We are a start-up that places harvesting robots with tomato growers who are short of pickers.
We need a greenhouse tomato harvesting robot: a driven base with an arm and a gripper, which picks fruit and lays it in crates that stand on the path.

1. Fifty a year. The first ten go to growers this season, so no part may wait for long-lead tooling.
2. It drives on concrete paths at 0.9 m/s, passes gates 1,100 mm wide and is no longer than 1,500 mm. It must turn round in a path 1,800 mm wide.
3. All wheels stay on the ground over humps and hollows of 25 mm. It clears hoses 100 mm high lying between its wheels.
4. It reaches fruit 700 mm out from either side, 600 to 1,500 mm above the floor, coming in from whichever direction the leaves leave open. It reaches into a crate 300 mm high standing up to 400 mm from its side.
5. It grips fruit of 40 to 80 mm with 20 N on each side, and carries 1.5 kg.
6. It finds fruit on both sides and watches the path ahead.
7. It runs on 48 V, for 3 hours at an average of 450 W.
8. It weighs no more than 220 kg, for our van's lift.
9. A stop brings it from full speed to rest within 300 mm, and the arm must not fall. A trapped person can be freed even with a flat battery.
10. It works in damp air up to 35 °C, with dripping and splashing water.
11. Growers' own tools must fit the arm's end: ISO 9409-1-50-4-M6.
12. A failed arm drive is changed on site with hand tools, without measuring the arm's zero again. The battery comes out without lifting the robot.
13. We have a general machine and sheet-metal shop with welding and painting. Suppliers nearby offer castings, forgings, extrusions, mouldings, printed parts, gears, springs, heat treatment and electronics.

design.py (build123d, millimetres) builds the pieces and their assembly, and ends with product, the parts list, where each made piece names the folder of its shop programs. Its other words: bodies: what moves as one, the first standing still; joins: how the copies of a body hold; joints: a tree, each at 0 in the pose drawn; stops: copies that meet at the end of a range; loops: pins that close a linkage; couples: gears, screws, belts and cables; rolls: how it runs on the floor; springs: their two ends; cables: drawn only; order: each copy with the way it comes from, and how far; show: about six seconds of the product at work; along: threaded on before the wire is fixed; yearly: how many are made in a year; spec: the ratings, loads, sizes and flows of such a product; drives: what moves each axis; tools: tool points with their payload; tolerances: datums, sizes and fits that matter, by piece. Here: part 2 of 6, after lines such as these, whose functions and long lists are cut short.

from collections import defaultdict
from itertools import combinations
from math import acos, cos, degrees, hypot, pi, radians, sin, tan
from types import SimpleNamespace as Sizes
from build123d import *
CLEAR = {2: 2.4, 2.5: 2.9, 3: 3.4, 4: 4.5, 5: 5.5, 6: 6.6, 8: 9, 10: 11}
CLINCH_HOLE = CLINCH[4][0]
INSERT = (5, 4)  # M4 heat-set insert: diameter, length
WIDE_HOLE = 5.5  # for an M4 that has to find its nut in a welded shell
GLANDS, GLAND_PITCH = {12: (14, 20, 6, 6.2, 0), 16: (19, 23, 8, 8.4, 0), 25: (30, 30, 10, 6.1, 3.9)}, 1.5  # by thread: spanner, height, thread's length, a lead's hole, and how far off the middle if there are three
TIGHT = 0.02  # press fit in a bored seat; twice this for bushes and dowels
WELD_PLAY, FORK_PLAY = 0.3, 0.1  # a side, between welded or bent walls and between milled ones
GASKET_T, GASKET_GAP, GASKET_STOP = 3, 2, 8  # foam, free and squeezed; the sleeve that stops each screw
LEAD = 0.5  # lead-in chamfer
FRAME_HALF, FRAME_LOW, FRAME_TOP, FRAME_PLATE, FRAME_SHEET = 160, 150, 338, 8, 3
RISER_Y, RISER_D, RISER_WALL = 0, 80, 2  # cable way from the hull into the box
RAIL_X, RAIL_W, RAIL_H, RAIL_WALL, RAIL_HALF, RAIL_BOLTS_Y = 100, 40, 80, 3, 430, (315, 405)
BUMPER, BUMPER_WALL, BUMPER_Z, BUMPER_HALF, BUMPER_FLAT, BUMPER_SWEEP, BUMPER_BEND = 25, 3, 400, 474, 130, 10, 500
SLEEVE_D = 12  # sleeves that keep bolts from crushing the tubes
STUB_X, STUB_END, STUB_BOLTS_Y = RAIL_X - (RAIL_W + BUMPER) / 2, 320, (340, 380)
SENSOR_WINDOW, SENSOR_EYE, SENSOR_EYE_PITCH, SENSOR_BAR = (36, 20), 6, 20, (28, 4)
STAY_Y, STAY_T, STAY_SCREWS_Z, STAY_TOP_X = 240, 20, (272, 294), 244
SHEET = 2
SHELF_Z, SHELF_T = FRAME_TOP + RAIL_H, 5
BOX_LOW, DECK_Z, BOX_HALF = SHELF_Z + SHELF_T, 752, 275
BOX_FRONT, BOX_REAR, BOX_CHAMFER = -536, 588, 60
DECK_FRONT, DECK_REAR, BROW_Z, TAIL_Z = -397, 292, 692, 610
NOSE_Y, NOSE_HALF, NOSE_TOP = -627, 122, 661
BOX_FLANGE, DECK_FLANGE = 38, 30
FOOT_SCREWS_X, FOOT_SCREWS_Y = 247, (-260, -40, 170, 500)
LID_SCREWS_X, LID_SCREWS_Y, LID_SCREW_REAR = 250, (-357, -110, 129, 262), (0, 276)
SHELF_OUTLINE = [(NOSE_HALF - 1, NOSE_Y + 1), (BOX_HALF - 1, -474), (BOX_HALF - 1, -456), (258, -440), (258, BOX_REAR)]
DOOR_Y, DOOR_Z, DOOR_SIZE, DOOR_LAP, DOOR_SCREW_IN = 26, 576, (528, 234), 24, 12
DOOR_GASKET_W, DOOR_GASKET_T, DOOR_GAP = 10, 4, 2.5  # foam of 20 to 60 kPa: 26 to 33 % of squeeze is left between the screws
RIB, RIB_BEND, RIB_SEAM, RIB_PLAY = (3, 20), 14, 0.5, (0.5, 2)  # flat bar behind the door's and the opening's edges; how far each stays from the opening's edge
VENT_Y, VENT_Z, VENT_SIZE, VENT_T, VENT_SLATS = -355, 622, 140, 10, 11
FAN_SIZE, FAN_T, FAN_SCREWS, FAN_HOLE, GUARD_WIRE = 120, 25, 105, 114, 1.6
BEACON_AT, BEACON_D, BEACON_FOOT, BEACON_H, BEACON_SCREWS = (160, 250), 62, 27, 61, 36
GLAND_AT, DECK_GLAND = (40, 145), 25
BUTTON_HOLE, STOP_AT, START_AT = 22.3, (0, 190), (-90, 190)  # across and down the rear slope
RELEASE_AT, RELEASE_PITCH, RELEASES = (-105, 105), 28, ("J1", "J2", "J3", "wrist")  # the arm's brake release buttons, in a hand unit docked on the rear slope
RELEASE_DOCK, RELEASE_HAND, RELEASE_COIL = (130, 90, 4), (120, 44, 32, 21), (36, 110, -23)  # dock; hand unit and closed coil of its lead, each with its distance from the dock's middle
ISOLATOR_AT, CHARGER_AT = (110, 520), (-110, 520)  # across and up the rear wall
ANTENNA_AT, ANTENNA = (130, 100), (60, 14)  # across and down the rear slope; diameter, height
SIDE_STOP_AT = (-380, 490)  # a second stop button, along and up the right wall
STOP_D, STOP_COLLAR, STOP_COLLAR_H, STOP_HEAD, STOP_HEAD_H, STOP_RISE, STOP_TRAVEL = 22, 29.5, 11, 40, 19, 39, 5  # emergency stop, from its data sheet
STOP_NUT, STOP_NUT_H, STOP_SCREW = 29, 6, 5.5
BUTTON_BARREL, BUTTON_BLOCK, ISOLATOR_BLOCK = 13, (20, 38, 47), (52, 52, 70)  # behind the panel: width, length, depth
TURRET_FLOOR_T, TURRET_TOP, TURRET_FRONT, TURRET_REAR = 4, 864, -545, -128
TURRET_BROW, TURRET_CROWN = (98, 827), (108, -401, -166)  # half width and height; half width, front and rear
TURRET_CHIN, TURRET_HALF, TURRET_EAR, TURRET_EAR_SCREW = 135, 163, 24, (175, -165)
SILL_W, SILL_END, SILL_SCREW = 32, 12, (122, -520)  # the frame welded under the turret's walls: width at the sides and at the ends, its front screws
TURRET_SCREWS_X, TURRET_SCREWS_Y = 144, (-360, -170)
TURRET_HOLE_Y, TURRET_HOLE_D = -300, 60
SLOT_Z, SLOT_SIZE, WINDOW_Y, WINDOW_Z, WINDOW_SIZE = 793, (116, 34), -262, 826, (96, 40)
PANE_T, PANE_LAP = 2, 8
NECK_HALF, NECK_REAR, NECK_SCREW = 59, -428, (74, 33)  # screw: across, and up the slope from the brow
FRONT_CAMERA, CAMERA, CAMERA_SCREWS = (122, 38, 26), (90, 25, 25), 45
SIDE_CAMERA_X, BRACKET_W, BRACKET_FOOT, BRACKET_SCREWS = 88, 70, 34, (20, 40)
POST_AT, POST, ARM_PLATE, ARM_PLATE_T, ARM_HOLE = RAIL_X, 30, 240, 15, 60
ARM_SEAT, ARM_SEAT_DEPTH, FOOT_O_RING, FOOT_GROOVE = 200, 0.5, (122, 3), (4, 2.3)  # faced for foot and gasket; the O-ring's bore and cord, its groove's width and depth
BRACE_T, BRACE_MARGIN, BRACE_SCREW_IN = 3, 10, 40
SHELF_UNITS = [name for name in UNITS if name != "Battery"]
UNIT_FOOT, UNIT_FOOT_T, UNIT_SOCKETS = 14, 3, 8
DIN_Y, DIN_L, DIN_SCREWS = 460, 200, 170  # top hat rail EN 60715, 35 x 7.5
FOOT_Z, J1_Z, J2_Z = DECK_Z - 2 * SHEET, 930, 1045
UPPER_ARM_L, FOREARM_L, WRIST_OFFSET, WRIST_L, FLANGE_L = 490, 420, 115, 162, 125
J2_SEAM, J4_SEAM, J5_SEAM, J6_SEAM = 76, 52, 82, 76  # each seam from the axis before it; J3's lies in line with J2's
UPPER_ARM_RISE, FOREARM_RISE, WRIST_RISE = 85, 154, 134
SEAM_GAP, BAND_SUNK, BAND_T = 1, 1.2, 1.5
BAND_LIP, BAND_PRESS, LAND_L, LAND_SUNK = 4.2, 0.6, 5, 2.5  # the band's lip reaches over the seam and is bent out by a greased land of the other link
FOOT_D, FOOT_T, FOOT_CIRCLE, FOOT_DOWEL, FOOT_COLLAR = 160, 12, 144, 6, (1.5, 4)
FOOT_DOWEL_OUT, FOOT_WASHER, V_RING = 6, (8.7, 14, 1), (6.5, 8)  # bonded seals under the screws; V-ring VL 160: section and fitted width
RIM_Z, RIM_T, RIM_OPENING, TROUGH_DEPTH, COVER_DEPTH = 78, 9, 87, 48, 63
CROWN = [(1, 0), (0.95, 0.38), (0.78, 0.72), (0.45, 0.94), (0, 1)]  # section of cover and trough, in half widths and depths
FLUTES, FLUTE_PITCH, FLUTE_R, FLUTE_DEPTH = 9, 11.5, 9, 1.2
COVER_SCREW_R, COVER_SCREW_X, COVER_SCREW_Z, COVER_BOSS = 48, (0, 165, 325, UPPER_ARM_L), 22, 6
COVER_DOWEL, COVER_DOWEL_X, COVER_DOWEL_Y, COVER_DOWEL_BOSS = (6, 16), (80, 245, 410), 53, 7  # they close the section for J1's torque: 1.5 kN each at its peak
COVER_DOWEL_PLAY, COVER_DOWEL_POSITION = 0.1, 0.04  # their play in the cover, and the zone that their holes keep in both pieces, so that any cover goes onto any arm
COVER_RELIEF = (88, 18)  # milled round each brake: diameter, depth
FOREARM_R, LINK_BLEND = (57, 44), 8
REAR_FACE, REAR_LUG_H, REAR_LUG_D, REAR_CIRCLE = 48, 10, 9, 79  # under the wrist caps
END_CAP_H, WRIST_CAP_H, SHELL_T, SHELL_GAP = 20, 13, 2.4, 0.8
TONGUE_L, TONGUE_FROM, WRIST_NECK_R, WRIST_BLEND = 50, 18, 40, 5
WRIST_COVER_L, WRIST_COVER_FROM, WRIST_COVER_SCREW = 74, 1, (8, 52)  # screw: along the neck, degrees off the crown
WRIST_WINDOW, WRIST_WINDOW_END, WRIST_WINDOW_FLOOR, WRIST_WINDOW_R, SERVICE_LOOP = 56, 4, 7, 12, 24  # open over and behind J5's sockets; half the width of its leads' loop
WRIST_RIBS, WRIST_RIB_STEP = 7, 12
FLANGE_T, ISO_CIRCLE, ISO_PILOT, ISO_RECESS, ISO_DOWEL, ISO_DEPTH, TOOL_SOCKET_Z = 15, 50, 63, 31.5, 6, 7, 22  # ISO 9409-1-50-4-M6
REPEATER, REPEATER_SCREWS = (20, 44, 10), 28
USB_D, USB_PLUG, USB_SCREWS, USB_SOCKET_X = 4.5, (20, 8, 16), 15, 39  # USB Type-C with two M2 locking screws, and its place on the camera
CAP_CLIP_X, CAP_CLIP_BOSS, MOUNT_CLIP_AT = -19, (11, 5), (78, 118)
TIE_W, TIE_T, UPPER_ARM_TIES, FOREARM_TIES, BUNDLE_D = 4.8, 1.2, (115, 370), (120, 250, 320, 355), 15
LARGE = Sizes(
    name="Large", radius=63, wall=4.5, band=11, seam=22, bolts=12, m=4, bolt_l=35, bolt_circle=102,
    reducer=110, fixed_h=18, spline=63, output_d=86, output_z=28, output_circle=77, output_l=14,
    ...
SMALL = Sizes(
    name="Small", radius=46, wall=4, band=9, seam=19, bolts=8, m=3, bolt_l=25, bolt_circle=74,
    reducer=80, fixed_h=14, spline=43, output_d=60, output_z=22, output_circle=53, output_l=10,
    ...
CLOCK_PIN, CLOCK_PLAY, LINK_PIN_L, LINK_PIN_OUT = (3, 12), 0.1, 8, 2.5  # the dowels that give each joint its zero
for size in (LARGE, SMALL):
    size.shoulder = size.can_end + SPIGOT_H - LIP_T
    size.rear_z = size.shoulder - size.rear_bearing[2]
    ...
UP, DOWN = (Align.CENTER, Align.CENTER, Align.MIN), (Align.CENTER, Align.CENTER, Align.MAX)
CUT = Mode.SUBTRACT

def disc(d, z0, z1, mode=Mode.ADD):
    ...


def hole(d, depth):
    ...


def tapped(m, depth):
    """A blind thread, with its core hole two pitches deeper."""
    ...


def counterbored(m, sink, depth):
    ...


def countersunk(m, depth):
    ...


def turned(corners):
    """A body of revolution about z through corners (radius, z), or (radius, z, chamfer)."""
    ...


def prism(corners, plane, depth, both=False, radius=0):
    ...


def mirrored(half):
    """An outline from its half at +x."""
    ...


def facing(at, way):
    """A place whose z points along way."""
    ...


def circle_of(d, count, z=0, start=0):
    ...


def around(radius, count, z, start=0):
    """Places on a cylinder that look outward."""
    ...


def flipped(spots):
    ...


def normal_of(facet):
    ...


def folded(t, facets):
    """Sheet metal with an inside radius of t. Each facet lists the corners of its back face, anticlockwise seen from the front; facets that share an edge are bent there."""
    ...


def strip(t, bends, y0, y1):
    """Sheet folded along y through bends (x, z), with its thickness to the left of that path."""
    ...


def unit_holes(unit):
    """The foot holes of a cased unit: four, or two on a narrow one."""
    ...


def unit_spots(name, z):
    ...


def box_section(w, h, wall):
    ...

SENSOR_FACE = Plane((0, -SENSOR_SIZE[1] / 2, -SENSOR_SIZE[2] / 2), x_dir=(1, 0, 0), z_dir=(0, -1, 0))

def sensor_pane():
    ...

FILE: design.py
def make_sensor_window():
    with BuildPart() as window:
        add(sensor_pane())
        with BuildSketch(SENSOR_FACE):  # the sender's and the receiver's lenses, and the status light under them
            with Locations(*[(side * SENSOR_EYE_PITCH / 2, 4) for side in (1, -1)]):
                Circle(SENSOR_EYE / 2)
            with Locations((0, -4)):
                SlotOverall(*SENSOR_BAR)
        extrude(amount=-0.8, mode=CUT)
    return window.part


def make_deck_rail():
    with BuildPart() as rail:
        extrude(Plane.XZ * box_section(RAIL_W, RAIL_H, RAIL_WALL), amount=RAIL_HALF, both=True)
        for side in (1, -1):
            with Locations(*[(0, side * y, RAIL_H / 2) for y in (*RAIL_BOLTS_Y, POST_AT)]):
                hole(CLEAR[8], RAIL_H)
            with Locations(facing((0, side * POST_AT, -RAIL_H / 2), (0, 0, -1))):  # for the post's screw
                hole(16, RAIL_WALL)
            with Locations(*[facing((0, side * y, -RAIL_H / 2), (0, 0, -1)) for y in RAIL_BOLTS_Y]):
                hole(SLEEVE_D + 0.2, RAIL_WALL)
            with Locations(*[facing((RAIL_W / 2, side * y, BUMPER_Z - FRAME_TOP - RAIL_H / 2), (1, 0, 0)) for y in STUB_BOLTS_Y]):
                hole(SLEEVE_D + 0.2, RAIL_WALL)
                hole(CLEAR[8], RAIL_W)
    return rail.part


def make_box_stay():
    low, high = STAY_SCREWS_Z[0] - 10, STAY_SCREWS_Z[1] + 10
    outline = [(FRAME_HALF, low), (FRAME_HALF + 30, low), (STAY_TOP_X - 6, high - 20), (STAY_TOP_X + 13, SHELF_Z), (STAY_TOP_X - 13, SHELF_Z), (STAY_TOP_X - 28, high), (FRAME_HALF, high)]
    with BuildPart() as stay:
        add(prism(outline, Plane.XZ, STAY_T / 2, both=True))
        fillet(stay.edges().filter_by(Axis.Y).sort_by_distance((*outline[5][:1], 0, high))[0], 10)
        with Locations(*[facing((FRAME_HALF, 0, z), (-1, 0, 0)) for z in STAY_SCREWS_Z]):
            tapped(6, 15)
        with Locations((STAY_TOP_X, 0, SHELF_Z)):
            tapped(5, 13)
    return stay.part


# ================================================================ control box
# Its panels lie where they stand in the product. They meet inside corner to inside corner, for an outside weld.

IN_X, IN_FRONT, IN_REAR = BOX_HALF - SHEET, BOX_FRONT + SHEET, BOX_REAR - SHEET
IN_LOW, IN_TOP, IN_BROW, IN_TAIL = BOX_LOW + SHEET, DECK_Z - 2 * SHEET - GASKET_GAP, BROW_Z - SHEET, TAIL_Z - SHEET
CORNER_X, CORNER_Y = IN_X - BOX_CHAMFER, IN_FRONT + BOX_CHAMFER
FRONT_SLOPE = Plane((0, IN_FRONT, IN_BROW), x_dir=(1, 0, 0), z_dir=(0, IN_BROW - IN_TOP, DECK_FRONT - IN_FRONT))  # y runs up it
REAR_SLOPE = Plane((0, DECK_REAR, IN_TOP), x_dir=(1, 0, 0), z_dir=(0, IN_TOP - IN_TAIL, IN_REAR - DECK_REAR))  # y runs down it
SIDE = Plane.YZ.offset(BOX_HALF)
DOOR_HOLES = [(k * (DOOR_SIZE[0] / 2 - DOOR_SCREW_IN), side * (DOOR_SIZE[1] / 2 - DOOR_SCREW_IN)) for k in (-1, 0, 1) for side in (1, -1)]
OPENING = [size - 2 * DOOR_LAP for size in DOOR_SIZE]
OPENING_RIB, DOOR_RIB = ([size + way * (2 * play + RIB[0]) for size in OPENING] for way, play in zip((1, -1), RIB_PLAY))  # on their centre lines
DECK_HOLES = [*((side * LID_SCREWS_X, y) for side in (1, -1) for y in LID_SCREWS_Y), LID_SCREW_REAR]
FAN_HOLES = [(a * FAN_SCREWS / 2, b * FAN_SCREWS / 2) for a in (1, -1) for b in (1, -1)]
POSTS = [(a * POST_AT, b * POST_AT) for a in (1, -1) for b in (1, -1)]
POST_L = FOOT_Z + ARM_SEAT_DEPTH - ARM_PLATE_T - BOX_LOW
NECK_SPOTS = [FRONT_SLOPE.location * Pos(side * NECK_SCREW[0], NECK_SCREW[1], SHEET) for side in (1, -1)]
STOP_PLACE, START_PLACE, ANTENNA_PLACE = (REAR_SLOPE.location * Pos(*at, SHEET) for at in (STOP_AT, START_AT, ANTENNA_AT))
RELEASE_PLACE = REAR_SLOPE.location * Pos(*RELEASE_AT, SHEET)
SIDE_STOP_PLACE = facing((-BOX_HALF, *SIDE_STOP_AT), (-1, 0, 0))
ISOLATOR_PLACE, CHARGER_PLACE = (facing((x, BOX_REAR, z), (0, 1, 0)) for x, z in (ISOLATOR_AT, CHARGER_AT))
TURRET_LOW = DECK_Z + TURRET_FLOOR_T
TURRET_HOLES = [(side * TURRET_SCREWS_X, y) for side in (1, -1) for y in TURRET_SCREWS_Y]
SILL_Z = TURRET_LOW + GASKET_GAP
CHIN_HOLES, EAR_HOLES = mirrored([SILL_SCREW]), mirrored([TURRET_EAR_SCREW])
FRONT_BRACKET = Pos(0, TURRET_FRONT + SHEET + PANE_T + 1 + FRONT_CAMERA[2], TURRET_LOW) * Rot(0, 0, -90)  # a bracket's x is its camera's sight
SIDE_BRACKETS = [Pos(side * SIDE_CAMERA_X, WINDOW_Y, TURRET_LOW) * Rot(0, 0, 90 - 90 * side) for side in (1, -1)]
CAMERA_SOCKET, REPEATER_SOCKET = Pos(USB_SOCKET_X, 0) * Rot(180, 0, 90), Pos(0, REPEATER[1] / 2, REPEATER[2] / 2) * Rot(-90, 0, 0)
USB_HOLES = circle_of(USB_SCREWS, 2)
BRACKET_HOLES = [Pos(-BRACKET_SCREWS[0], side * BRACKET_SCREWS[1] / 2, 0) for side in (1, -1)]


def slope_z(y, lift=0):
    """The height of the front slope's inside at y, or of a face that far above it."""
    return IN_BROW + ((y - IN_FRONT) * -FRONT_SLOPE.z_dir.Y + lift) / FRONT_SLOPE.z_dir.Z


def make_left_side_panel():
    lip, corner = IN_X - BOX_FLANGE, (IN_X, CORNER_Y, slope_z(CORNER_Y))
    foot = [(IN_X, CORNER_Y + 14, IN_LOW), (IN_X, IN_REAR - 6, IN_LOW)]
    head = [(IN_X, DECK_REAR, IN_TOP), (IN_X, DECK_FRONT, IN_TOP)]
    wall = [(IN_X, CORNER_Y, IN_LOW), *foot, (IN_X, IN_REAR, IN_LOW), (IN_X, IN_REAR, IN_TAIL), *head, corner]
    chamfered = [(CORNER_X, IN_FRONT, BOX_LOW), wall[0], corner, (CORNER_X, IN_FRONT, IN_BROW)]
    flanges = [[b, a, (lip, *a[1:]), (lip, *b[1:])] for a, b in (foot, head)]
    with BuildPart() as panel:
        add(folded(SHEET, [wall, chamfered, *flanges]))
        with BuildSketch(SIDE):
            with Locations((DOOR_Y, DOOR_Z)):
                RectangleRounded(*OPENING, 12)
                with Locations(*DOOR_HOLES):
                    Circle(CLINCH_HOLE / 2)
            with Locations((VENT_Y, VENT_Z)):
                Circle(FAN_HOLE / 2)
                with Locations(*FAN_HOLES):
                    Circle(CLEAR[4] / 2)
        extrude(amount=-SHEET, mode=CUT)
        with Locations(*[(FOOT_SCREWS_X, y, IN_LOW) for y in FOOT_SCREWS_Y], *[(LID_SCREWS_X, y, IN_TOP + SHEET) for y in LID_SCREWS_Y]):
            hole(CLINCH_HOLE, SHEET)
    return panel.part


def make_right_side_panel():
    with BuildPart() as panel:
        add(mirror(make_left_side_panel(), Plane.YZ, mode=Mode.PRIVATE))
        with Locations(SIDE_STOP_PLACE):
            hole(BUTTON_HOLE, SHEET)
    return panel.part


def deck_flange(y, way):
    """It butts against the side panels' flanges and is welded to them, so that the lid's gasket lies on a closed ring."""
    half = IN_X - BOX_FLANGE - WELD_PLAY
    return [(-way * half, y, IN_TOP), (way * half, y, IN_TOP), (way * half, y + way * DECK_FLANGE, IN_TOP), (-way * half, y + way * DECK_FLANGE, IN_TOP)]


def make_front_panel():
    flange = deck_flange(DECK_FRONT, 1)
    wall = mirrored([(CORNER_X, IN_FRONT, BOX_LOW), (CORNER_X, IN_FRONT, IN_BROW)])
    slope = mirrored([wall[1], (IN_X, CORNER_Y, slope_z(CORNER_Y)), (IN_X, DECK_FRONT, IN_TOP), flange[1]])
    with BuildPart() as panel:
        add(folded(SHEET, [wall, slope, flange]))
        with Locations(*NECK_SPOTS):
            hole(CLINCH_HOLE, SHEET)
    return panel.part


def make_rear_panel():
    flange = deck_flange(DECK_REAR, -1)
    wall = mirrored([(IN_X, IN_REAR, IN_TAIL), (IN_X, IN_REAR, BOX_LOW)])
    slope = mirrored([flange[0], (IN_X, DECK_REAR, IN_TOP), wall[0]])
    with BuildPart() as panel:
        add(folded(SHEET, [wall, slope, flange]))
        with Locations(STOP_PLACE, START_PLACE, ANTENNA_PLACE, ISOLATOR_PLACE, CHARGER_PLACE, RELEASE_PLACE):
            hole(BUTTON_HOLE, SHEET)
        with Locations((*LID_SCREW_REAR, IN_TOP + SHEET)):
            hole(CLINCH_HOLE, SHEET)
    return panel.part


NOSE_PLAN = mirrored([(CORNER_X - SHEET, BOX_FRONT), (NOSE_HALF - 1, NOSE_Y + SHEET)])[::-1]


def make_nose():
    top = NOSE_TOP - SHEET
    return folded(SHEET, [[(*a, BOX_LOW), (*b, BOX_LOW), (*b, top), (*a, top)] for a, b in zip(NOSE_PLAN, NOSE_PLAN[1:])])


def make_nose_top():
    return prism(NOSE_PLAN, Plane.XY.offset(NOSE_TOP - SHEET), SHEET)


def make_deck_lid():
    with BuildPart() as lid:
        with BuildSketch(Plane.XY.offset(DECK_Z)):
            with Locations((0, (DECK_FRONT + DECK_REAR) / 2)):
                RectangleRounded(2 * IN_X, DECK_REAR - DECK_FRONT, 4)
            Circle(FOOT_D / 2 + 2, mode=CUT)
            with Locations(*DECK_HOLES, *TURRET_HOLES):
                Circle(WIDE_HOLE / 2, mode=CUT)
            with Locations(*EAR_HOLES):
                Circle(CLINCH_HOLE / 2, mode=CUT)
            with Locations((0, TURRET_HOLE_Y)):
                Circle(TURRET_HOLE_D / 2 + WELD_PLAY, mode=CUT)
            with Locations(*[tuple((bracket * at).position)[:2] for bracket in SIDE_BRACKETS for at in BRACKET_HOLES]):  # for the screws' tips
                Circle(WIDE_HOLE / 2, mode=CUT)
            with Locations(GLAND_AT):
                Circle(DECK_GLAND / 2 + 0.1, mode=CUT)
            with Locations(BEACON_AT):
                Circle(5, mode=CUT)
                with Locations(*circle_of(BEACON_SCREWS, 2)):
                    Circle(CLEAR[4] / 2, mode=CUT)
        extrude(amount=-SHEET)
    return lid.part


def make_door():
    with BuildPart() as door:
        with BuildSketch():
            RectangleRounded(*DOOR_SIZE, 8)
            with Locations(*DOOR_HOLES):
                Circle(CLEAR[4] / 2, mode=CUT)
        extrude(amount=SHEET)
    return door.part


def rib(length, width):
    """A hoop of flat bar on edge, stitch-welded behind a sheet on z = 0; its seam is welded too."""
    with BuildPart() as hoop:
        with BuildSketch():
            RectangleRounded(length + RIB[0], width + RIB[0], RIB_BEND + RIB[0] / 2)
            RectangleRounded(length - RIB[0], width - RIB[0], RIB_BEND - RIB[0] / 2, mode=CUT)
            with Locations((length / 2, 0)):
                Rectangle(2 * RIB[0], RIB_SEAM, mode=CUT)
        extrude(amount=-RIB[1])
    return hoop.part


def make_door_rib():
    return rib(*DOOR_RIB)


def make_opening_rib():
    return rib(*OPENING_RIB)


def gasket(outside, inside, holes, middle=(0, 0), t=GASKET_T):
    """A foam frame at its free thickness; its holes grip the screws' stops."""
    with BuildPart() as frame:
        with BuildSketch():
            with Locations(middle):
                RectangleRounded(*outside, 8)
                RectangleRounded(*inside, 12, mode=CUT)
            with Locations(*holes):
                Circle(GASKET_STOP)
                Circle(GASKET_STOP / 2 - 0.2, mode=CUT)
        extrude(amount=t)
    return frame.part


def make_door_gasket():
    return gasket([size + 2 * DOOR_GASKET_W for size in OPENING], OPENING, DOOR_HOLES, t=DOOR_GASKET_T)


def make_lid_gasket():
    length = DECK_REAR - DECK_FRONT
    return gasket((2 * (IN_X - SHEET), length - 1), (2 * (IN_X - BOX_FLANGE), length - 2 * DECK_FLANGE), DECK_HOLES, (0, (DECK_FRONT + DECK_REAR) / 2))


def make_foot_gasket():
    """Between the arm plate and the lid, round the foot."""
    with BuildPart() as ring:
        with BuildSketch():
            Circle(FOOT_D / 2 + 18)
            Circle(FOOT_D / 2 + 3, mode=CUT)
        extrude(amount=GASKET_T)
    return ring.part


def make_vent_grille():
    pitch = (VENT_SIZE - 16) / VENT_SLATS
    with BuildPart() as grille:
        Box(VENT_SIZE, VENT_SIZE, VENT_T, align=UP)
        chamfer(grille.faces().sort_by(Axis.Z)[-1].edges(), 2)
        with Locations(*[Pos(0, (k - (VENT_SLATS - 1) / 2) * pitch, VENT_T / 2) * Rot(35, 0, 0) for k in range(VENT_SLATS)]):
            Box(VENT_SIZE - 14, 5, 2 * VENT_T, mode=CUT)
        with Locations(*FAN_HOLES):
            disc(10, 0, VENT_T - 0.5)
        with Locations(*flipped(Pos(*at) for at in FAN_HOLES)):
            hole(4, VENT_T - 1.2)
    return grille.part


def make_fan():
    # It blows along z. Frame and rotor are one solid
    with BuildPart() as fan:
        with BuildSketch():
            RectangleRounded(FAN_SIZE, FAN_SIZE, 6)
            Circle(FAN_HOLE / 2, mode=CUT)
            with Locations(*FAN_HOLES):
                Circle(CLEAR[4] / 2, mode=CUT)
        extrude(amount=FAN_T)
        disc(42, 2, FAN_T)
        with Locations(*[Rot(0, 0, a) * Pos(0, 0, FAN_T) for a in (0, 90)]):
            Box(FAN_HOLE + 2, 5, 3, align=DOWN)
        with Locations(*[spot * Rot(35, 0, 0) for spot in circle_of(73, 7, 11)]):
            Box(35, 22, 1.5)
    return fan.part


def make_fan_guard():
    with BuildPart() as guard:
        with BuildSketch():
            for d in range(FAN_HOLE, 20, -20):
                Circle(d / 2)
                Circle(d / 2 - GUARD_WIRE, mode=CUT)
            for angle in (45, -45):
                Rectangle(hypot(FAN_SCREWS, FAN_SCREWS), 2 * GUARD_WIRE, rotation=angle)
            with Locations(*FAN_HOLES):
                Circle(CLEAR[4] / 2 + GUARD_WIRE)
                Circle(CLEAR[4] / 2, mode=CUT)
        extrude(amount=GUARD_WIRE)
    return guard.part


def make_shelf():
    with BuildPart() as shelf:
        add(prism(mirrored(SHELF_OUTLINE), Plane.XY.offset(SHELF_Z), SHELF_T, radius=6))
        with Locations(*[(a * RAIL_X, b * y, BOX_LOW) for a in (1, -1) for b in (1, -1) for y in (*RAIL_BOLTS_Y, POST_AT)]):
            hole(CLEAR[8], SHELF_T)
        with Locations(*[(side * FOOT_SCREWS_X, y, BOX_LOW) for side in (1, -1) for y in FOOT_SCREWS_Y]):
            hole(WIDE_HOLE, SHELF_T)
        with Locations(*[(side * STAY_TOP_X, STAY_Y, BOX_LOW) for side in (1, -1)]):
            countersunk(5, SHELF_T)
        with Locations((0, RISER_Y, BOX_LOW)):
            hole(RISER_D + 1, SHELF_T)
        with Locations(*[spot for name in SHELF_UNITS for spot in unit_spots(name, BOX_LOW)], *[Pos(0, DIN_Y) * spot for spot in circle_of(DIN_SCREWS, 2, BOX_LOW)]):
            hole(4, SHELF_T)
    return shelf.part


def make_post():
    with BuildPart() as post:
        Box(POST, POST, POST_L, align=UP)
        with Locations(Pos(0, 0, POST_L), Rot(180, 0, 0)):
            tapped(8, 20)
        with Locations(*[facing((0, POST / 2, z), (0, 1, 0)) for z in (BRACE_SCREW_IN, POST_L - BRACE_SCREW_IN)]):
            tapped(6, 15)
    return post.part


def make_brace():
    with BuildPart() as brace:
        with BuildSketch():
            RectangleRounded(2 * POST_AT + POST, POST_L - 2 * BRACE_MARGIN, 5)
            with GridLocations(2 * POST_AT, POST_L - 2 * BRACE_SCREW_IN, 2, 2):
                Circle(CLEAR[6] / 2, mode=CUT)
            with GridLocations(1, POST_L / 2 - BRACE_MARGIN, 1, 2):
                Circle(45, mode=CUT)
        extrude(amount=BRACE_T)
    return brace.part


def make_arm_plate():
    """The foot stands on z = 0; its O-ring lies inside the screws and dowels."""
    with BuildPart() as plate:
        with BuildSketch(Plane.XY.offset(ARM_SEAT_DEPTH)):
            RectangleRounded(ARM_PLATE, ARM_PLATE, 10)
            Circle(ARM_HOLE / 2, mode=CUT)
        extrude(amount=-ARM_PLATE_T)
        disc(ARM_SEAT, 0, ARM_SEAT_DEPTH, CUT)
        with BuildSketch():
            Circle(FOOT_O_RING[0] / 2 + FOOT_GROOVE[0])
            Circle(FOOT_O_RING[0] / 2, mode=CUT)
        extrude(amount=-FOOT_GROOVE[1], mode=CUT)
        with Locations(*[(*at, ARM_SEAT_DEPTH) for at in POSTS]):
            counterbored(8, 8.5, ARM_PLATE_T)
        with Locations(*circle_of(FOOT_CIRCLE, 4, start=45)):
            hole(8, ARM_PLATE_T)
        with Locations(*circle_of(FOOT_CIRCLE, 2)):
            hole(FOOT_DOWEL - TIGHT, ARM_PLATE_T)
    return plate.part


def turret_corners():
    """The inside corners of the turret's half at +x."""
    low, top, front = SILL_Z + SHEET, TURRET_TOP - SHEET, TURRET_FRONT + SHEET
    chin, brow = (TURRET_CHIN, front, low), (TURRET_BROW[0], front, TURRET_BROW[1] - 1)
    peak, nape = (TURRET_CROWN[0], TURRET_CROWN[1], top), (TURRET_CROWN[0], TURRET_CROWN[2], top)
    normal = normal_of([chin, peak, brow])
    jaw = (TURRET_HALF, front - (TURRET_HALF - TURRET_CHIN) * normal.X / normal.Y, low)
    return Sizes(chin=chin, brow=brow, peak=peak, nape=nape, jaw=jaw, heel=(TURRET_HALF, TURRET_REAR, low))


def turret_window(side):
    """The middle of a cheek's window, on its inner face, looking out."""
    c = turret_corners()
    out, up = TURRET_HALF - c.peak[0], c.peak[2] - c.jaw[2]
    return Plane((side * (TURRET_HALF - out / up * (WINDOW_Z - c.jaw[2])), WINDOW_Y, WINDOW_Z), x_dir=(0, 1, 0), z_dir=(side * up, 0, out))


def make_front_pane():
    with BuildPart() as pane:
        with BuildSketch():
            SlotOverall(*(size + 2 * PANE_LAP for size in SLOT_SIZE))
        extrude(amount=PANE_T)
    return pane.part


def make_side_pane():
    with BuildPart() as pane:
        with BuildSketch():
            RectangleRounded(*(size + 2 * PANE_LAP for size in WINDOW_SIZE), 12)
        extrude(amount=PANE_T)
    return pane.part


def make_turret_crown():
    c = turret_corners()
    line = [c.chin, c.brow, c.peak, c.nape, c.heel]
    with BuildPart() as crown:
        add(folded(SHEET, [mirrored([a, b]) for a, b in zip(line, line[1:])]))
        with BuildSketch(Plane.XZ.offset(-TURRET_FRONT)):
            with Locations((0, SLOT_Z)):
                SlotOverall(*SLOT_SIZE)
        extrude(amount=-SHEET, mode=CUT)
    return crown.part


def make_left_turret_cheek():
    c = turret_corners()
    with BuildPart() as cheek:
        add(folded(SHEET, [[c.jaw, c.heel, c.nape, c.peak], [c.chin, c.jaw, c.peak, c.brow]]))
        with BuildSketch(turret_window(1)):
            RectangleRounded(*WINDOW_SIZE, 7)
        extrude(amount=SHEET, mode=CUT)
    return cheek.part


def make_right_turret_cheek():
    with BuildPart() as cheek:
        add(mirror(make_left_turret_cheek(), Plane.YZ, mode=Mode.PRIVATE))
    return cheek.part


def turret_plate(z, t):
    """A plate with the turret's outline."""
    c = turret_corners()
    outline = [(c.chin[0] + SHEET, TURRET_FRONT), (TURRET_HALF + SHEET, c.jaw[1]), (TURRET_HALF + SHEET, TURRET_REAR + SHEET)]
    return prism(mirrored(outline), Plane.XY.offset(z), t, radius=2)


def turret_frame(z, t, screw_hole):
    side, front = TURRET_HALF - SILL_W, TURRET_FRONT + SILL_END
    opening = [(TURRET_CHIN - SILL_W, front), (side, turret_corners().jaw[1]), (side, TURRET_REAR - SILL_END)]
    with BuildPart() as frame:
        add(turret_plate(z, t))
        add(prism(mirrored(opening), Plane.XY.offset(z), t, radius=8), mode=CUT)
        with Locations(*[(*at, z + t) for at in TURRET_HOLES + CHIN_HOLES]):
            hole(screw_hole, t)
    return frame.part


def make_turret_sill():
    return turret_frame(SILL_Z, SHEET, CLINCH_HOLE)


def make_turret_gasket():
    return turret_frame(TURRET_LOW, GASKET_T, GASKET_STOP - 0.4)


def make_turret_floor():
    with BuildPart() as floor:
        add(turret_plate(DECK_Z, TURRET_FLOOR_T))
        with BuildSketch(Plane.XY.offset(DECK_Z)):
            with Locations((0, TURRET_EAR_SCREW[1])):
                RectangleRounded(2 * TURRET_EAR_SCREW[0] + 16, TURRET_EAR, 4)
            with Locations(*EAR_HOLES):
                Circle(CLEAR[4] / 2, mode=CUT)
        extrude(amount=TURRET_FLOOR_T)
        with Locations(*[(*at, TURRET_LOW) for at in TURRET_HOLES + CHIN_HOLES]):
            hole(WIDE_HOLE, TURRET_FLOOR_T)
        with Locations((0, TURRET_HOLE_Y, TURRET_LOW)):
            hole(TURRET_HOLE_D + WELD_PLAY, TURRET_FLOOR_T)
        with Locations(*[bracket * at for bracket in (FRONT_BRACKET, *SIDE_BRACKETS) for at in BRACKET_HOLES]):
            hole(4, TURRET_FLOOR_T)
    return floor.part


def make_turret_neck():
    x, front, top = NECK_HALF - SHEET, IN_FRONT + 3, DECK_Z - 0.5
    on_slope = lambda x, y: (x, y, slope_z(y, SHEET))
    tab = [on_slope(x, front + 14), on_slope(NECK_SCREW[0] + 10, front + 14), on_slope(NECK_SCREW[0] + 10, front + 44), on_slope(x, front + 44)]
    side = [on_slope(x, front), tab[0], tab[3], on_slope(x, NECK_REAR), (x, NECK_REAR, top), (x, front, top)]
    other = lambda facet: [(-p[0], *p[1:]) for p in reversed(facet)]
    with BuildPart() as neck:
        add(folded(SHEET, [mirrored([side[0], side[-1]]), side, other(side), tab, other(tab)]))
        with Locations(*[spot * Pos(0, 0, SHEET) for spot in NECK_SPOTS]):
            hole(CLEAR[4], SHEET)
    return neck.part

def camera_bracket(height):
    with BuildPart() as bracket:
        add(strip(SHEET, [(-SHEET, height + 12), (-SHEET, SHEET), (-BRACKET_FOOT, SHEET)], -BRACKET_W / 2, BRACKET_W / 2))
        with Locations(*flipped(BRACKET_HOLES)):
            hole(CLEAR[4], SHEET)
        with Locations(*[facing((0, side * CAMERA_SCREWS / 2, height), (1, 0, 0)) for side in (1, -1)]):
            hole(CLEAR[3], SHEET)
    return bracket.part


def make_front_camera_bracket():
    return camera_bracket(SLOT_Z - TURRET_LOW)


def make_side_camera_bracket():
    return camera_bracket(WINDOW_Z - TURRET_LOW)


def make_camera(size):
    """A stereo depth camera that looks along z, with two M3 in its back."""
    length, height, depth = size
    with BuildPart() as camera:
        with BuildSketch():
            SlotOverall(length, height)
        extrude(amount=depth)
        with Locations(*flipped(circle_of(CAMERA_SCREWS, 2))):
            hole(3, 5)
        if size == CAMERA:  # for a locking plug
            with Locations(*[CAMERA_SOCKET * spot for spot in USB_HOLES]):
                hole(2, 5)
        with Locations(*[(k * length, 0, depth) for k in (-0.33, -0.1, 0.12, 0.33)]):  # lenses and projector
            hole(0.4 * height, 1)
    return camera.part


def make_beacon_foot():
    with BuildPart() as foot:
        disc(BEACON_D, 0, BEACON_FOOT)
        with Locations(*flipped(circle_of(BEACON_SCREWS, 2))):
            hole(4, 10)
    return foot.part


def make_beacon_dome():
    with BuildPart() as dome:
        disc(BEACON_D - 2, BEACON_FOOT, BEACON_H)
        fillet(dome.faces().sort_by(Axis.Z)[-1].edges(), BEACON_D / 2 - 2)
    return dome.part


def make_panel_part(front, behind=BUTTON_BARREL):
    """What stands in a 22 mm panel hole: front lists its diameters and heights outward; behind is its depth."""
    with BuildPart() as part:
        disc(22, -SHEET - 8, 0)
        disc(20, -behind, -SHEET - 8)
        z = 0
        for d, height in front:
            disc(d, z, z + height)
            z += height
        fillet(part.faces().sort_by(Axis.Z)[-1].edges(), front[-1][1] / 3)
    return part.part


def make_contact_block(width, length, depth):
    """It clips onto the barrel, behind the nut."""
    with BuildPart() as block:
        with Locations((0, 0, -BUTTON_BARREL)):
            Box(width, length, depth - BUTTON_BARREL, align=DOWN)
        disc(28, -BUTTON_BARREL, 2 - BUTTON_BARREL)
        disc(20, -BUTTON_BARREL, 0, CUT)
    return block.part


def make_release_pendant():
    # Dock, hand unit and the closed coil of its lead are one solid
    length, width, height, across = RELEASE_HAND
    coil, coil_l, aside = RELEASE_COIL
    floor = RELEASE_DOCK[2]
    buttons = [((k - (len(RELEASES) - 1) / 2) * RELEASE_PITCH, across) for k in range(len(RELEASES))]
    with BuildPart() as pendant:
        disc(22, -SHEET - 8, 0)
        disc(20, -BUTTON_BARREL, -SHEET - 8)
        Box(*RELEASE_DOCK, align=UP)
        with Locations((0, across, floor)):
            Box(length, width, height, align=UP)
        with Locations((0, aside, floor + coil / 2 - 1)):
            Cylinder(coil / 2, coil_l, rotation=(0, 90, 0))
        with Locations(*[(*at, floor + height) for at in buttons]):  # guard collars, with the buttons sunk in them
            Cylinder(10, 5, align=UP)
        with Locations(*[(*at, floor + height + 5) for at in buttons]):
            hole(15, 2)
    return pendant.part


def make_stop_body():
    with BuildPart() as body:
        disc(STOP_COLLAR, 0, STOP_COLLAR_H)
        fillet(body.edges().group_by(Axis.Z)[-1], 1.2)
        disc(STOP_D, -BUTTON_BARREL, 0)
        disc(0.82 * STOP_D + 0.3, STOP_COLLAR_H - STOP_TRAVEL - 1, STOP_COLLAR_H, CUT)
    return body.part


def make_stop_head():
    with BuildPart() as head:
        disc(STOP_HEAD, STOP_RISE - STOP_HEAD_H, STOP_RISE)
        fillet(head.edges().group_by(Axis.Z)[-1], STOP_HEAD_H / 2)
        fillet(head.edges().group_by(Axis.Z)[0], 1.5)
        disc(0.82 * STOP_D, STOP_COLLAR_H - 0.8, STOP_RISE - 2.8)
        with BuildSketch(Plane.XY.offset(STOP_RISE)):  # arrows that show the way to turn
            for angle in (0, 120, 240):
                SlotArc(CenterArc((0, 0), 0.19 * STOP_HEAD, angle, 60), 0.035 * STOP_HEAD)
                with Locations(Rot(0, 0, angle) * Pos(0.19 * STOP_HEAD, 0) * Rot(0, 0, 30)):
                    RegularPolygon(0.07 * STOP_HEAD, 3)
        extrude(amount=-0.7, mode=CUT)
    return head.part


def make_stop_nut():
    with BuildPart() as nut:
        with Locations((0, 0, -SHEET)):
            Cylinder(STOP_NUT / 2, STOP_NUT_H, align=DOWN)
            with PolarLocations(STOP_NUT / 2, 12):
                hole(0.1 * STOP_NUT, STOP_NUT_H)
            hole(STOP_D, STOP_NUT_H)
    return nut.part


def make_stop_contacts():
    width, length, depth = BUTTON_BLOCK
    with BuildPart() as contacts:
        with Locations((0, 0, -BUTTON_BARREL)):
            Box(STOP_COLLAR, STOP_COLLAR, 6, align=DOWN)
        fillet(contacts.edges().filter_by(Axis.Z), 2)
        with Locations((0, 0, -depth)):
            with GridLocations(width / 2, 0, 2, 1):
                Box(width / 2 - 0.3, length, depth - BUTTON_BARREL - 6, align=UP)
        with Locations((0, 0, 8 - depth)):  # the wires go in at the blocks' ends
            with GridLocations(width / 2, length, 2, 2):
                Box(4.5, 12, 4.5, mode=CUT)
        with GridLocations(width / 2, length - 10, 2, 2):  # sunk terminal screws
            disc(STOP_SCREW + 1, -depth, 3 - depth, CUT)
            disc(STOP_SCREW, 1 - depth, 3.4 - depth)
            with Locations((0, 0, 1 - depth)):
                Box(STOP_SCREW, 1, 1.6, mode=CUT)
    return contacts.part


def make_panel_nut(thread, across):
    with BuildPart() as nut:
        with BuildSketch():
            RegularPolygon(across / 2, 6, major_radius=False)
            Circle(thread / 2, mode=CUT)
        extrude(amount=-6)
    return nut.part


def make_gland(thread):
    # Body, cap and rubber insert are one solid
    across, height, length, bore, off = GLANDS[thread]
    with BuildPart() as gland:
        with BuildSketch():
            RegularPolygon(across / 2, 6, major_radius=False)
        extrude(amount=0.6 * height)
        disc(0.9 * across, 0, height)
        fillet(gland.faces().sort_by(Axis.Z)[-1].edges(), across / 8)
        disc(thread, -length, 0)
        with Locations(*circle_of(2 * off, 3 if off else 1, height)):
            hole(bore, height + length)
    return gland.part


def make_cased_unit(unit):
    """A case on a foot plate, with a row of sockets along its top and fins beside them."""
    length, width, height = unit.size
    with BuildPart() as case:
        Box(length, width, height, align=UP)
        chamfer(case.edges().filter_by(Axis.Y).group_by(Axis.Z)[-1], 3)
        Box(length, width + 2 * UNIT_FOOT, UNIT_FOOT_T, align=UP)
        with Locations(*[(x, y, UNIT_FOOT_T) for x, y in unit_holes(unit)]):
            hole(CLEAR[unit.m], UNIT_FOOT_T)
        with Locations((0, 0, height)):
            Box(min(length - 10, 150), 16, UNIT_SOCKETS, align=UP)
            if width > 85:
                with GridLocations(1, width / 2 + 12, 1, 2):
                    with GridLocations(length / 9, 1, 7, 1):
                        Box(length / 18, width / 2 - 12, 4, align=DOWN, mode=CUT)
    return case.part


def make_din_rail():
    half = [(13.5, 0), (13.5, 6.5), (17.5, 6.5), (17.5, 7.5), (12.5, 7.5), (12.5, 1)]
    with BuildPart() as rail:
        add(prism(mirrored(half), Plane.YZ, DIN_L / 2, both=True))
        with Locations(*circle_of(DIN_SCREWS, 2, 1)):
            hole(CLEAR[4], 1)
    return rail.part


def make_rail_unit(size):
    """A unit whose foot hooks under both lips of the rail."""
    with BuildPart() as unit:
        with Locations((0, 0, 4.5)):
            Box(*size, align=UP)
        chamfer(unit.edges().filter_by(Axis.X).group_by(Axis.Z)[-1], 12)
        add(prism(mirrored([(16.9, 4.5), (16.9, 6.45), (17.55, 6.45), (17.55, 7.5)]), Plane.YZ, size[0], both=True), mode=CUT)
    return unit.part


# ================================================================ arm: links
# Each casting lies in its xz plane, which is its parting. A "mouth" is a joint's seam, with z pointing the way the output does.

TURNED_OVER = Rot(180, 0, 0)
ALONG_X = Rot(0, 90, 0)
FOOT_MOUTH = Pos(0, 0, J1_Z - FOOT_Z)
SHOULDER_SOCKETS = (Pos(0, 0, J1_Z - J2_Z), Pos(J2_SEAM, 0, 0) * Rot(0, -90, 0))
UPPER_ARM_MOUTHS = (TURNED_OVER, Pos(UPPER_ARM_L, 0, 0) * TURNED_OVER)
FOREARM_SOCKET, FOREARM_MOUTH = Pos(0, 0, J2_SEAM) * TURNED_OVER, Pos(FOREARM_L, 0, J4_SEAM)
WRIST_1_SOCKET, WRIST_1_MOUTH = Pos(0, 0, J4_SEAM - WRIST_OFFSET), Pos(J5_SEAM, 0, 0) * ALONG_X
WRIST_2_SOCKET, WRIST_2_MOUTH = Pos(J5_SEAM - WRIST_L, 0, 0) * ALONG_X, Pos(0, 0, J6_SEAM)
# Each socket's ring of screws is so turned that, with the arm parked, the output flange's holes stand over the cartridge's screws
J1_RING, J2_RING = (socket * Rot(0, 0, turn) for socket, turn in zip(SHOULDER_SOCKETS, (90, 90 - UPPER_ARM_RISE)))
J3_RING, J4_RING, J5_RING = FOREARM_SOCKET * Rot(0, 0, FOREARM_RISE - UPPER_ARM_RISE), WRIST_1_SOCKET * Rot(0, 0, FOREARM_RISE - WRIST_RISE), WRIST_2_SOCKET * Rot(0, 0, 90)
COVER_HOLES = [(x, side * COVER_SCREW_R) for x in COVER_SCREW_X for side in (1, -1)] + [(-COVER_SCREW_R, 0), (UPPER_ARM_L + COVER_SCREW_R, 0)]
COVER_DOWELS = [(x, side * COVER_DOWEL_Y) for x in COVER_DOWEL_X for side in (1, -1)]
CAP_FACE = Pos(0, 0, -REAR_FACE - END_CAP_H) * TURNED_OVER  # the outside of the forearm's cap
CAP_CLIP = Pos(CAP_CLIP_X, 0, CAP_CLIP_BOSS[1]) * Rot(0, 0, 90)
REAR_HOLES = circle_of(REAR_CIRCLE, 3, -REAR_FACE)
WRIST_COVER_SPOTS = [Pos(WRIST_COVER_SCREW[0], 0, 0) * Rot(side * WRIST_COVER_SCREW[1], 0, 0) for side in (1, -1)]


def radial_spots(j, radius):
    """The ring of screws that holds a link on an output flange, from the mouth."""
    return around(radius, j.bolts, j.radial_z - j.seam, 180 / j.bolts)


def link_pin_spot(j):
    """The pin in an output flange's rim that clocks the link, from the mouth."""
    return around(j.hub / 2, 1, j.radial_z - j.seam, 90 / j.bolts)[0]


def clock_spot(j, circle, z):
    """A dowel between two screws of a ring."""
    return circle_of(circle, 1, z, 180 / j.bolts)[0]


def seat_wall(j, stock=0):
    """The thick wall inside a mouth: skirt round the reducer, seat face and pilot bore; stock is left on it in the casting."""
    buried, skirt, pilot, face = j.radius - 1, j.reducer / 2 + 0.7 - stock, j.pilot / 2 - stock, -j.seam - j.flange
    lead = () if stock else (LEAD,)
    return turned([(buried, 0), (skirt, 0, *lead), (skirt, face + stock), (pilot, face + 1.4 * stock, *lead), (pilot, face - j.ring + 0.5 - 0.05 * stock),
                   (j.radius - j.wall - 3, face - j.ring - 0.5), (buried, face - j.ring - 8)])


def socket_wall(j, stock=0):
    """The wall that slides over an output flange, and the shoulder that stops it."""
    buried, bore, top = j.radius - BAND_SUNK - 0.3, j.hub / 2, j.hub_top - j.seam
    lead = () if stock else (LEAD,)
    return turned([(buried, SEAM_GAP), (bore - stock, SEAM_GAP, *lead), (bore - stock, top - stock), (bore - 3, top - 0.9 * stock), (bore - 3, top + 3), (buried, top + 10)])


def cut_seat(j, mouth):
    """The cartridge's screws and dowel, and the land that the band seals on."""
    land = j.radius - LAND_SUNK
    add(mouth * turned([(land, 0), (j.radius + 2, 0), (j.radius + 2, -LAND_L), (land, -LAND_L)]), mode=CUT)
    with Locations(*[mouth * spot for spot in circle_of(j.bolt_circle, j.bolts, -j.seam - j.flange)]):
        hole(j.m, j.ring + 2)
    with Locations(mouth * clock_spot(j, j.bolt_circle, -j.seam - j.flange)):
        hole(CLOCK_PIN[0] + CLOCK_PLAY, 5)


def cut_socket(j, socket):
    """The step for the rubber band, and under it the screws and the notch for the flange's pin."""
    step = j.radius - BAND_SUNK
    add(socket * turned([(step, 0), (j.radius + 2, 0), (j.radius + 2, SEAM_GAP + j.band), (step, SEAM_GAP + j.band)]), mode=CUT)
    with Locations(*[socket * spot for spot in radial_spots(j, step)]):
        countersunk(j.m, step - j.hub / 2 + 1)
    with Locations(socket * link_pin_spot(j) * Pos(-CLOCK_PIN[0] / 2 - LEAD, 0)):
        Box(j.band, CLOCK_PIN[0] + CLOCK_PLAY, 2 * (j.radius - j.hub / 2), align=(Align.MIN, Align.CENTER, Align.CENTER), mode=CUT)


def domed(radius, length):
    """A barrel from z = length down to a half sphere round the origin."""
    with BuildPart() as body:
        with BuildSketch(Plane.XZ):
            with BuildLine():
                CenterArc((0, 0), radius, -90, 90)
                Polyline((radius, 0), (radius, length), (0, length), (0, -radius))
            make_face()
        revolve(axis=Axis.Z)
    return body.part


def elbow(radius, down, out):
    """Two legs, along -z and +x, that meet in a ball."""
    mitre = Plane(origin=(0, 0, 0), z_dir=(1, 0, 1))
    with BuildPart() as body:
        add(split(Rot(180, 0, 0) * domed(radius, down), mitre, Keep.BOTTOM, mode=Mode.PRIVATE))
        add(split(ALONG_X * domed(radius, out), mitre, Keep.TOP, mode=Mode.PRIVATE))
    return body.part


def rear_lugs(stock=0):
    """The lugs inside a wrist housing's open end that its cap is screwed to."""
    with BuildPart() as lugs:
        with Locations(*REAR_HOLES):
            disc(REAR_LUG_D, -stock, REAR_LUG_H)
    return lugs.part


def foot_body(wall=0):
    r, top = LARGE.radius - wall, J1_Z - FOOT_Z
    flange = [] if wall else [(FOOT_D / 2, 0), (FOOT_D / 2, FOOT_T), (r + FOOT_COLLAR[0], FOOT_T), (r + FOOT_COLLAR[0], FOOT_T + FOOT_COLLAR[1]), (r, FOOT_T + 12)]
    return turned([(0, 0), *(flange or [(r, 0)]), (r, top), (0, top)])


def make_foot():
    with BuildPart() as foot:
        add(foot_body())
        add(foot_body(LARGE.wall), mode=CUT)
        add(FOOT_MOUTH * seat_wall(LARGE))
        cut_seat(LARGE, FOOT_MOUTH)
        with Locations(*circle_of(FOOT_CIRCLE, 4, FOOT_T, 45)):
            hole(CLEAR[8], FOOT_T)
        with Locations(*flipped(circle_of(FOOT_CIRCLE, 2))):  # blind, so that no water stands on the dowels
            hole(FOOT_DOWEL + 0.05, FOOT_DOWEL_OUT + 2)
    return foot.part


def make_v_ring():
    """It grips the foot's rim, and its lip sheds the water onto the lid, on z = 0; drawn 0.3 into both."""
    r, (section, width) = FOOT_D / 2 - 0.3, V_RING
    return turned([(r, 2), (r, width), (r + 4, width), (r + section, 5), (r + 2, 3.4), (r + section + 0.8, 0.6), (r + section + 0.3, -0.3)])


def shoulder_body(wall=0):
    return elbow(LARGE.radius - wall, J2_Z - J1_Z - SEAM_GAP, J2_SEAM - SEAM_GAP)


def make_shoulder():
    with BuildPart() as shoulder:
        add(shoulder_body())
        add(shoulder_body(LARGE.wall), mode=CUT)
        for socket, ring in zip(SHOULDER_SOCKETS, (J1_RING, J2_RING)):
            add(socket * socket_wall(LARGE))
            cut_socket(LARGE, ring)
    return shoulder.part


def crown_curve(half, depth):
    """Half of the upper arm's section, from its rim at z = 0 to the ridge."""
    with BuildLine() as curve:
        Spline(*[(half * a, depth * b) for a, b in CROWN], tangents=((-0.05, 1 if depth > 0 else -1), (-1, 0)))
    return curve.edges()[0]


def crown_section(half, depth, sides=(1, -1)):
    with BuildSketch() as section:
        with BuildLine():
            for side in sides:
                add(crown_curve(half, depth) if side > 0 else mirror(crown_curve(half, depth), Plane.YZ, mode=Mode.PRIVATE))
            Polyline((half, 0), *([(-half, 0)] if len(sides) > 1 else [(0, 0), (0, depth)]))
        make_face()
    return section.sketch


def upper_arm_body(wall=0):
    r = LARGE.radius - wall
    with BuildPart() as body:
        extrude(Pos(0, 0, RIM_Z) * (Plane.YZ * crown_section(r - 0.4, wall - TROUGH_DEPTH)), amount=UPPER_ARM_L, dir=(1, 0, 0))
        with Locations((0, 0), (UPPER_ARM_L, 0)):
            Cylinder(r, RIM_Z, align=UP)
        if not wall:
            fillet([e for e in body.edges().filter_by(GeomType.BSPLINE) if 1 < e.center().X < UPPER_ARM_L - 1], LINK_BLEND)
    return body.part


def stadium(section):
    """A section, given for +x of the xz plane, run round both ends of the upper arm."""
    with BuildPart() as body:
        for x, turn in ((0, 90), (UPPER_ARM_L, -90)):
            face = Pos(x, 0, 0) * Rot(0, 0, turn) * (Plane.XZ * section)
            revolve(face, Axis((x, 0, 0), (0, 0, 1)), 180)
            extrude(face, amount=UPPER_ARM_L, dir=(turn / 90, 0, 0))
    return body.part


def upper_arm_rim():
    """The flange inside the open side, which stiffens it and takes the cover's screws."""
    inner, buried = RIM_OPENING / 2, LARGE.radius - 3
    return stadium(Face(Wire.make_polygon([(inner + 0.5, RIM_Z), (inner, RIM_Z - RIM_T + 2), (buried - 1, RIM_Z - RIM_T - 1), (buried, RIM_Z)])))


def make_upper_arm():
    with BuildPart() as arm:
        add(upper_arm_body())
        add(upper_arm_body(LARGE.wall), mode=CUT)
        add(upper_arm_rim())
        for mouth in UPPER_ARM_MOUTHS:
            add(mouth * seat_wall(LARGE))
            cut_seat(LARGE, mouth)
        with Locations(*[(*at, RIM_Z) for at in COVER_HOLES]):
            hole(4, RIM_T + 1)
        with Locations(*[(*at, RIM_Z) for at in COVER_DOWELS]):
            hole(COVER_DOWEL[0] - TIGHT, RIM_T + 1)
    return arm.part


def cover_body():
    """The upper arm's fluted cover, with its rim on z = 0."""
    ridge = crown_curve(LARGE.radius, COVER_DEPTH)
    with BuildPart() as body:
        add(stadium(crown_section(LARGE.radius, COVER_DEPTH, (1,))))
        for k in range(FLUTES):
            step = k - FLUTES // 2
            at = 1 - abs(step) * FLUTE_PITCH / ridge.length
            centre = ridge @ at + (ridge % at).rotate(Axis.Z, -90) * (FLUTE_R - FLUTE_DEPTH)
            with Locations(Pos(UPPER_ARM_L / 2, centre.X * (1 if step > 0 else -1), centre.Y) * ALONG_X):
                Cylinder(FLUTE_R, UPPER_ARM_L + 2 * LARGE.radius, mode=CUT)
    return body.part


def cover_room():
    with BuildPart() as room:
        add(stadium(crown_section(LARGE.radius - LARGE.wall, COVER_DEPTH - LARGE.wall, (1,))))
        for spots, boss in ((COVER_HOLES, COVER_BOSS), (COVER_DOWELS, COVER_DOWEL_BOSS)):
            with Locations(*spots):
                Cone(boss, boss + 1.5, COVER_DEPTH, align=UP, mode=CUT)
    return room.part


def make_upper_arm_cover():
    with BuildPart() as cover:
        add(cover_body())
        add(cover_room(), mode=CUT)
        with Locations(*[(*at, COVER_DEPTH) for at in COVER_HOLES]):
            counterbored(4, COVER_DEPTH - COVER_SCREW_Z, COVER_DEPTH)
        with Locations(*flipped(Pos(*at) for at in COVER_DOWELS)):
            hole(COVER_DOWEL[0] + COVER_DOWEL_PLAY, COVER_DOWEL[1] / 2 + 2)
        with Locations((0, 0), (UPPER_ARM_L, 0)):
            disc(COVER_RELIEF[0], 0, COVER_RELIEF[1], CUT)
    return cover.part


def forearm_body(wall=0):
    with BuildPart() as body:
        add(Rot(0, 0, 180) * domed(LARGE.radius - wall, J2_SEAM - SEAM_GAP))
        with Locations(ALONG_X):
            Cone(FOREARM_R[0] - wall, FOREARM_R[1] - wall, FOREARM_L, align=UP)
        if not wall:
            fillet([e for e in body.edges().filter_by(GeomType.BSPLINE) if e.length > FOREARM_R[0]], LINK_BLEND)
        with Locations((FOREARM_L, 0)):
            disc(2 * (SMALL.radius - wall), -REAR_FACE, J4_SEAM)
    return body.part


def make_forearm():
    with BuildPart() as arm:
        add(forearm_body())
        add(forearm_body(SMALL.wall), mode=CUT)
        add(FOREARM_SOCKET * socket_wall(LARGE))
        add(FOREARM_MOUTH * seat_wall(SMALL))
        add(Pos(FOREARM_L, 0) * rear_lugs())
        cut_socket(LARGE, J3_RING)
        cut_seat(SMALL, FOREARM_MOUTH)
        with Locations(*flipped(Pos(FOREARM_L, 0) * spot for spot in REAR_HOLES)):
            hole(3, REAR_LUG_H)
    return arm.part


def wrist_1_body(wall=0):
    return elbow(SMALL.radius - wall, WRIST_OFFSET - J4_SEAM - SEAM_GAP, J5_SEAM)


def make_wrist_1():
    with BuildPart() as wrist:
        add(wrist_1_body())
        add(wrist_1_body(SMALL.wall), mode=CUT)
        add(WRIST_1_SOCKET * socket_wall(SMALL))
        add(WRIST_1_MOUTH * seat_wall(SMALL))
        with BuildSketch(Plane.XY.offset(WRIST_WINDOW_FLOOR)):  # for the plugs
            with Locations((WRIST_WINDOW_END, 0)):
                RectangleRounded(2 * SMALL.radius, WRIST_WINDOW, WRIST_WINDOW_R, align=(Align.MAX, Align.CENTER))
        extrude(amount=SMALL.radius, mode=CUT)
        cut_socket(SMALL, J4_RING)
        cut_seat(SMALL, WRIST_1_MOUTH)
        with Locations(*[spot * Pos(0, 0, SMALL.radius) for spot in WRIST_COVER_SPOTS]):
            hole(3, SMALL.wall + 1)
    return wrist.part


def make_wrist_cover():
    inner = SMALL.radius + SHELL_GAP
    outer = inner + SHELL_T
    with BuildPart() as cover:
        add(ALONG_X * domed(outer, WRIST_COVER_L))
        fillet(cover.faces().sort_by(Axis.X)[-1].edges(), SHELL_T - 1)
        for k in range(WRIST_RIBS):
            with Locations(Rot((k - WRIST_RIBS // 2) * WRIST_RIB_STEP, 0, 0) * Pos(0, 0, outer + 5.2) * ALONG_X):
                disc(12, -outer, WRIST_COVER_L + 1, CUT)
        add(ALONG_X * domed(inner, WRIST_COVER_L + 1), mode=CUT)
        split(bisect_by=Plane.XY.offset(WRIST_COVER_FROM))
        with Locations(*WRIST_COVER_SPOTS):
            disc(8, SMALL.radius, outer)
            disc(CLEAR[3], SMALL.radius - 1, outer, CUT)
    return cover.part


def wrist_2_body(wall=0):
    mouth, flare, r = J5_SEAM - WRIST_L + SEAM_GAP, SMALL.band + 12, SMALL.radius - wall
    with BuildPart() as body:
        disc(2 * r, -REAR_FACE, J6_SEAM)
        add(ALONG_X * Rot(0, 0, 180) * turned([(0, mouth), (r, mouth), (r, mouth + flare), (WRIST_NECK_R - wall, 0), (0, 0)]))
        if not wall:
            fillet(body.edges().filter_by(GeomType.BSPLINE), WRIST_BLEND)
    return body.part


def make_wrist_2():
    with BuildPart() as wrist:
        add(wrist_2_body())
        add(wrist_2_body(SMALL.wall), mode=CUT)
        add(WRIST_2_SOCKET * socket_wall(SMALL))
        add(WRIST_2_MOUTH * seat_wall(SMALL))
        add(rear_lugs())
        cut_socket(SMALL, J5_RING)
        cut_seat(SMALL, WRIST_2_MOUTH)
        with Locations(*flipped(REAR_HOLES)):
            hole(3, REAR_LUG_H)
    return wrist.part


def end_cap(radius, height):
    with BuildPart() as room:
        disc(2 * (SMALL.radius - SHELL_T - 1), SHELL_T - REAR_FACE - height, -REAR_FACE)
        fillet(room.faces().sort_by(Axis.Z)[0].edges(), 5)
        with Locations(*REAR_HOLES):
            hole(REAR_LUG_D + 1, height)
    with BuildPart() as cap:
        disc(2 * radius, -REAR_FACE - height, -REAR_FACE)
        fillet(cap.faces().sort_by(Axis.Z)[0].edges(), 8)
        add(room.part, mode=CUT)
        with Locations(*flipped(spot * Pos(0, 0, -height) for spot in REAR_HOLES)):
            counterbored(3, height - 4, height)
    return cap.part


def make_forearm_cap():
    with BuildPart() as cap:
        add(end_cap(SMALL.radius, END_CAP_H))
        with Locations(*[CAP_FACE * spot for spot in circle_of(REPEATER_SCREWS, 2, start=90)]):
            hole(CLEAR[3], SHELL_T)
        with Locations(CAP_FACE * CAP_CLIP):
            Cylinder(CAP_CLIP_BOSS[0] / 2, CAP_CLIP_BOSS[1], align=DOWN)
            hole(INSERT[0], INSERT[1] + 1.5)
    return cap.part


def make_wrist_cap():
    inner = SMALL.radius + SHELL_GAP
    with BuildPart() as cap:
        disc(2 * (inner + SHELL_T), -REAR_FACE, TONGUE_L)
        disc(2 * inner, -REAR_FACE, TONGUE_L, CUT)
        with BuildSketch(Plane.XZ):
            with Locations((TONGUE_FROM, TONGUE_L)):
                RectangleRounded(4 * inner, 4 * inner, 16, align=(Align.MIN, Align.MAX))
        extrude(amount=2 * inner, both=True, mode=Mode.INTERSECT)
        add(end_cap(inner + SHELL_T, WRIST_CAP_H))
    return cap.part


def make_tool_flange():
    """From the J6 mouth outward. Recess, threads and dowel hole are blind, so that it closes the arm."""
    j, face = SMALL, FLANGE_L - J6_SEAM
    r, bore, top = j.radius, j.hub / 2, j.hub_top - j.seam
    with BuildPart() as flange:
        add(turned([(bore, SEAM_GAP, LEAD), (r, SEAM_GAP), (r, face - ISO_DEPTH, 1.5), (ISO_PILOT / 2, face - ISO_DEPTH), (ISO_PILOT / 2, face, LEAD), (ISO_RECESS / 2, face, LEAD), (ISO_RECESS / 2, face - ISO_DEPTH), (0, face - ISO_DEPTH),
                    (0, face - FLANGE_T), (bore - 3, face - FLANGE_T), (bore - 3, top), (bore, top)]))
        cut_socket(j, Pos())
        with Locations(*circle_of(ISO_CIRCLE, 4, face, 45)):
            tapped(6, 10)
        with Locations((ISO_CIRCLE / 2, 0, face)):
            hole(ISO_DOWEL, ISO_DEPTH)
        with Locations(*around(r, 1, TOOL_SOCKET_Z, 180)):
            hole(8, r - bore + 4)
    return flange.part


def make_tool_socket():
    with BuildPart() as socket:
        disc(8, -8, 0)
        disc(11, 0, 3)
        disc(8, 3, 9)
        disc(5.5, 4, 9, CUT)
    return socket.part


def make_upper_arm_tie(bundle_at):
    """Across the arm, with y toward the cover from its rim."""
    return cable_tie(lambda t: [crown_section(LARGE.radius + t, way * (depth + t)) for way, depth in ((1, COVER_DEPTH), (-1, TROUGH_DEPTH))], TROUGH_DEPTH - 1, bundle_at)


def forearm_radius(x):
    return FOREARM_R[0] + (FOREARM_R[1] - FOREARM_R[0]) * x / FOREARM_L


def make_forearm_tie(x):
    r = forearm_radius(x - TIE_W / 2)
    return cable_tie(lambda t: Circle(r + t, mode=Mode.PRIVATE), r - 0.5, (r + BUNDLE_D / 2, 0))
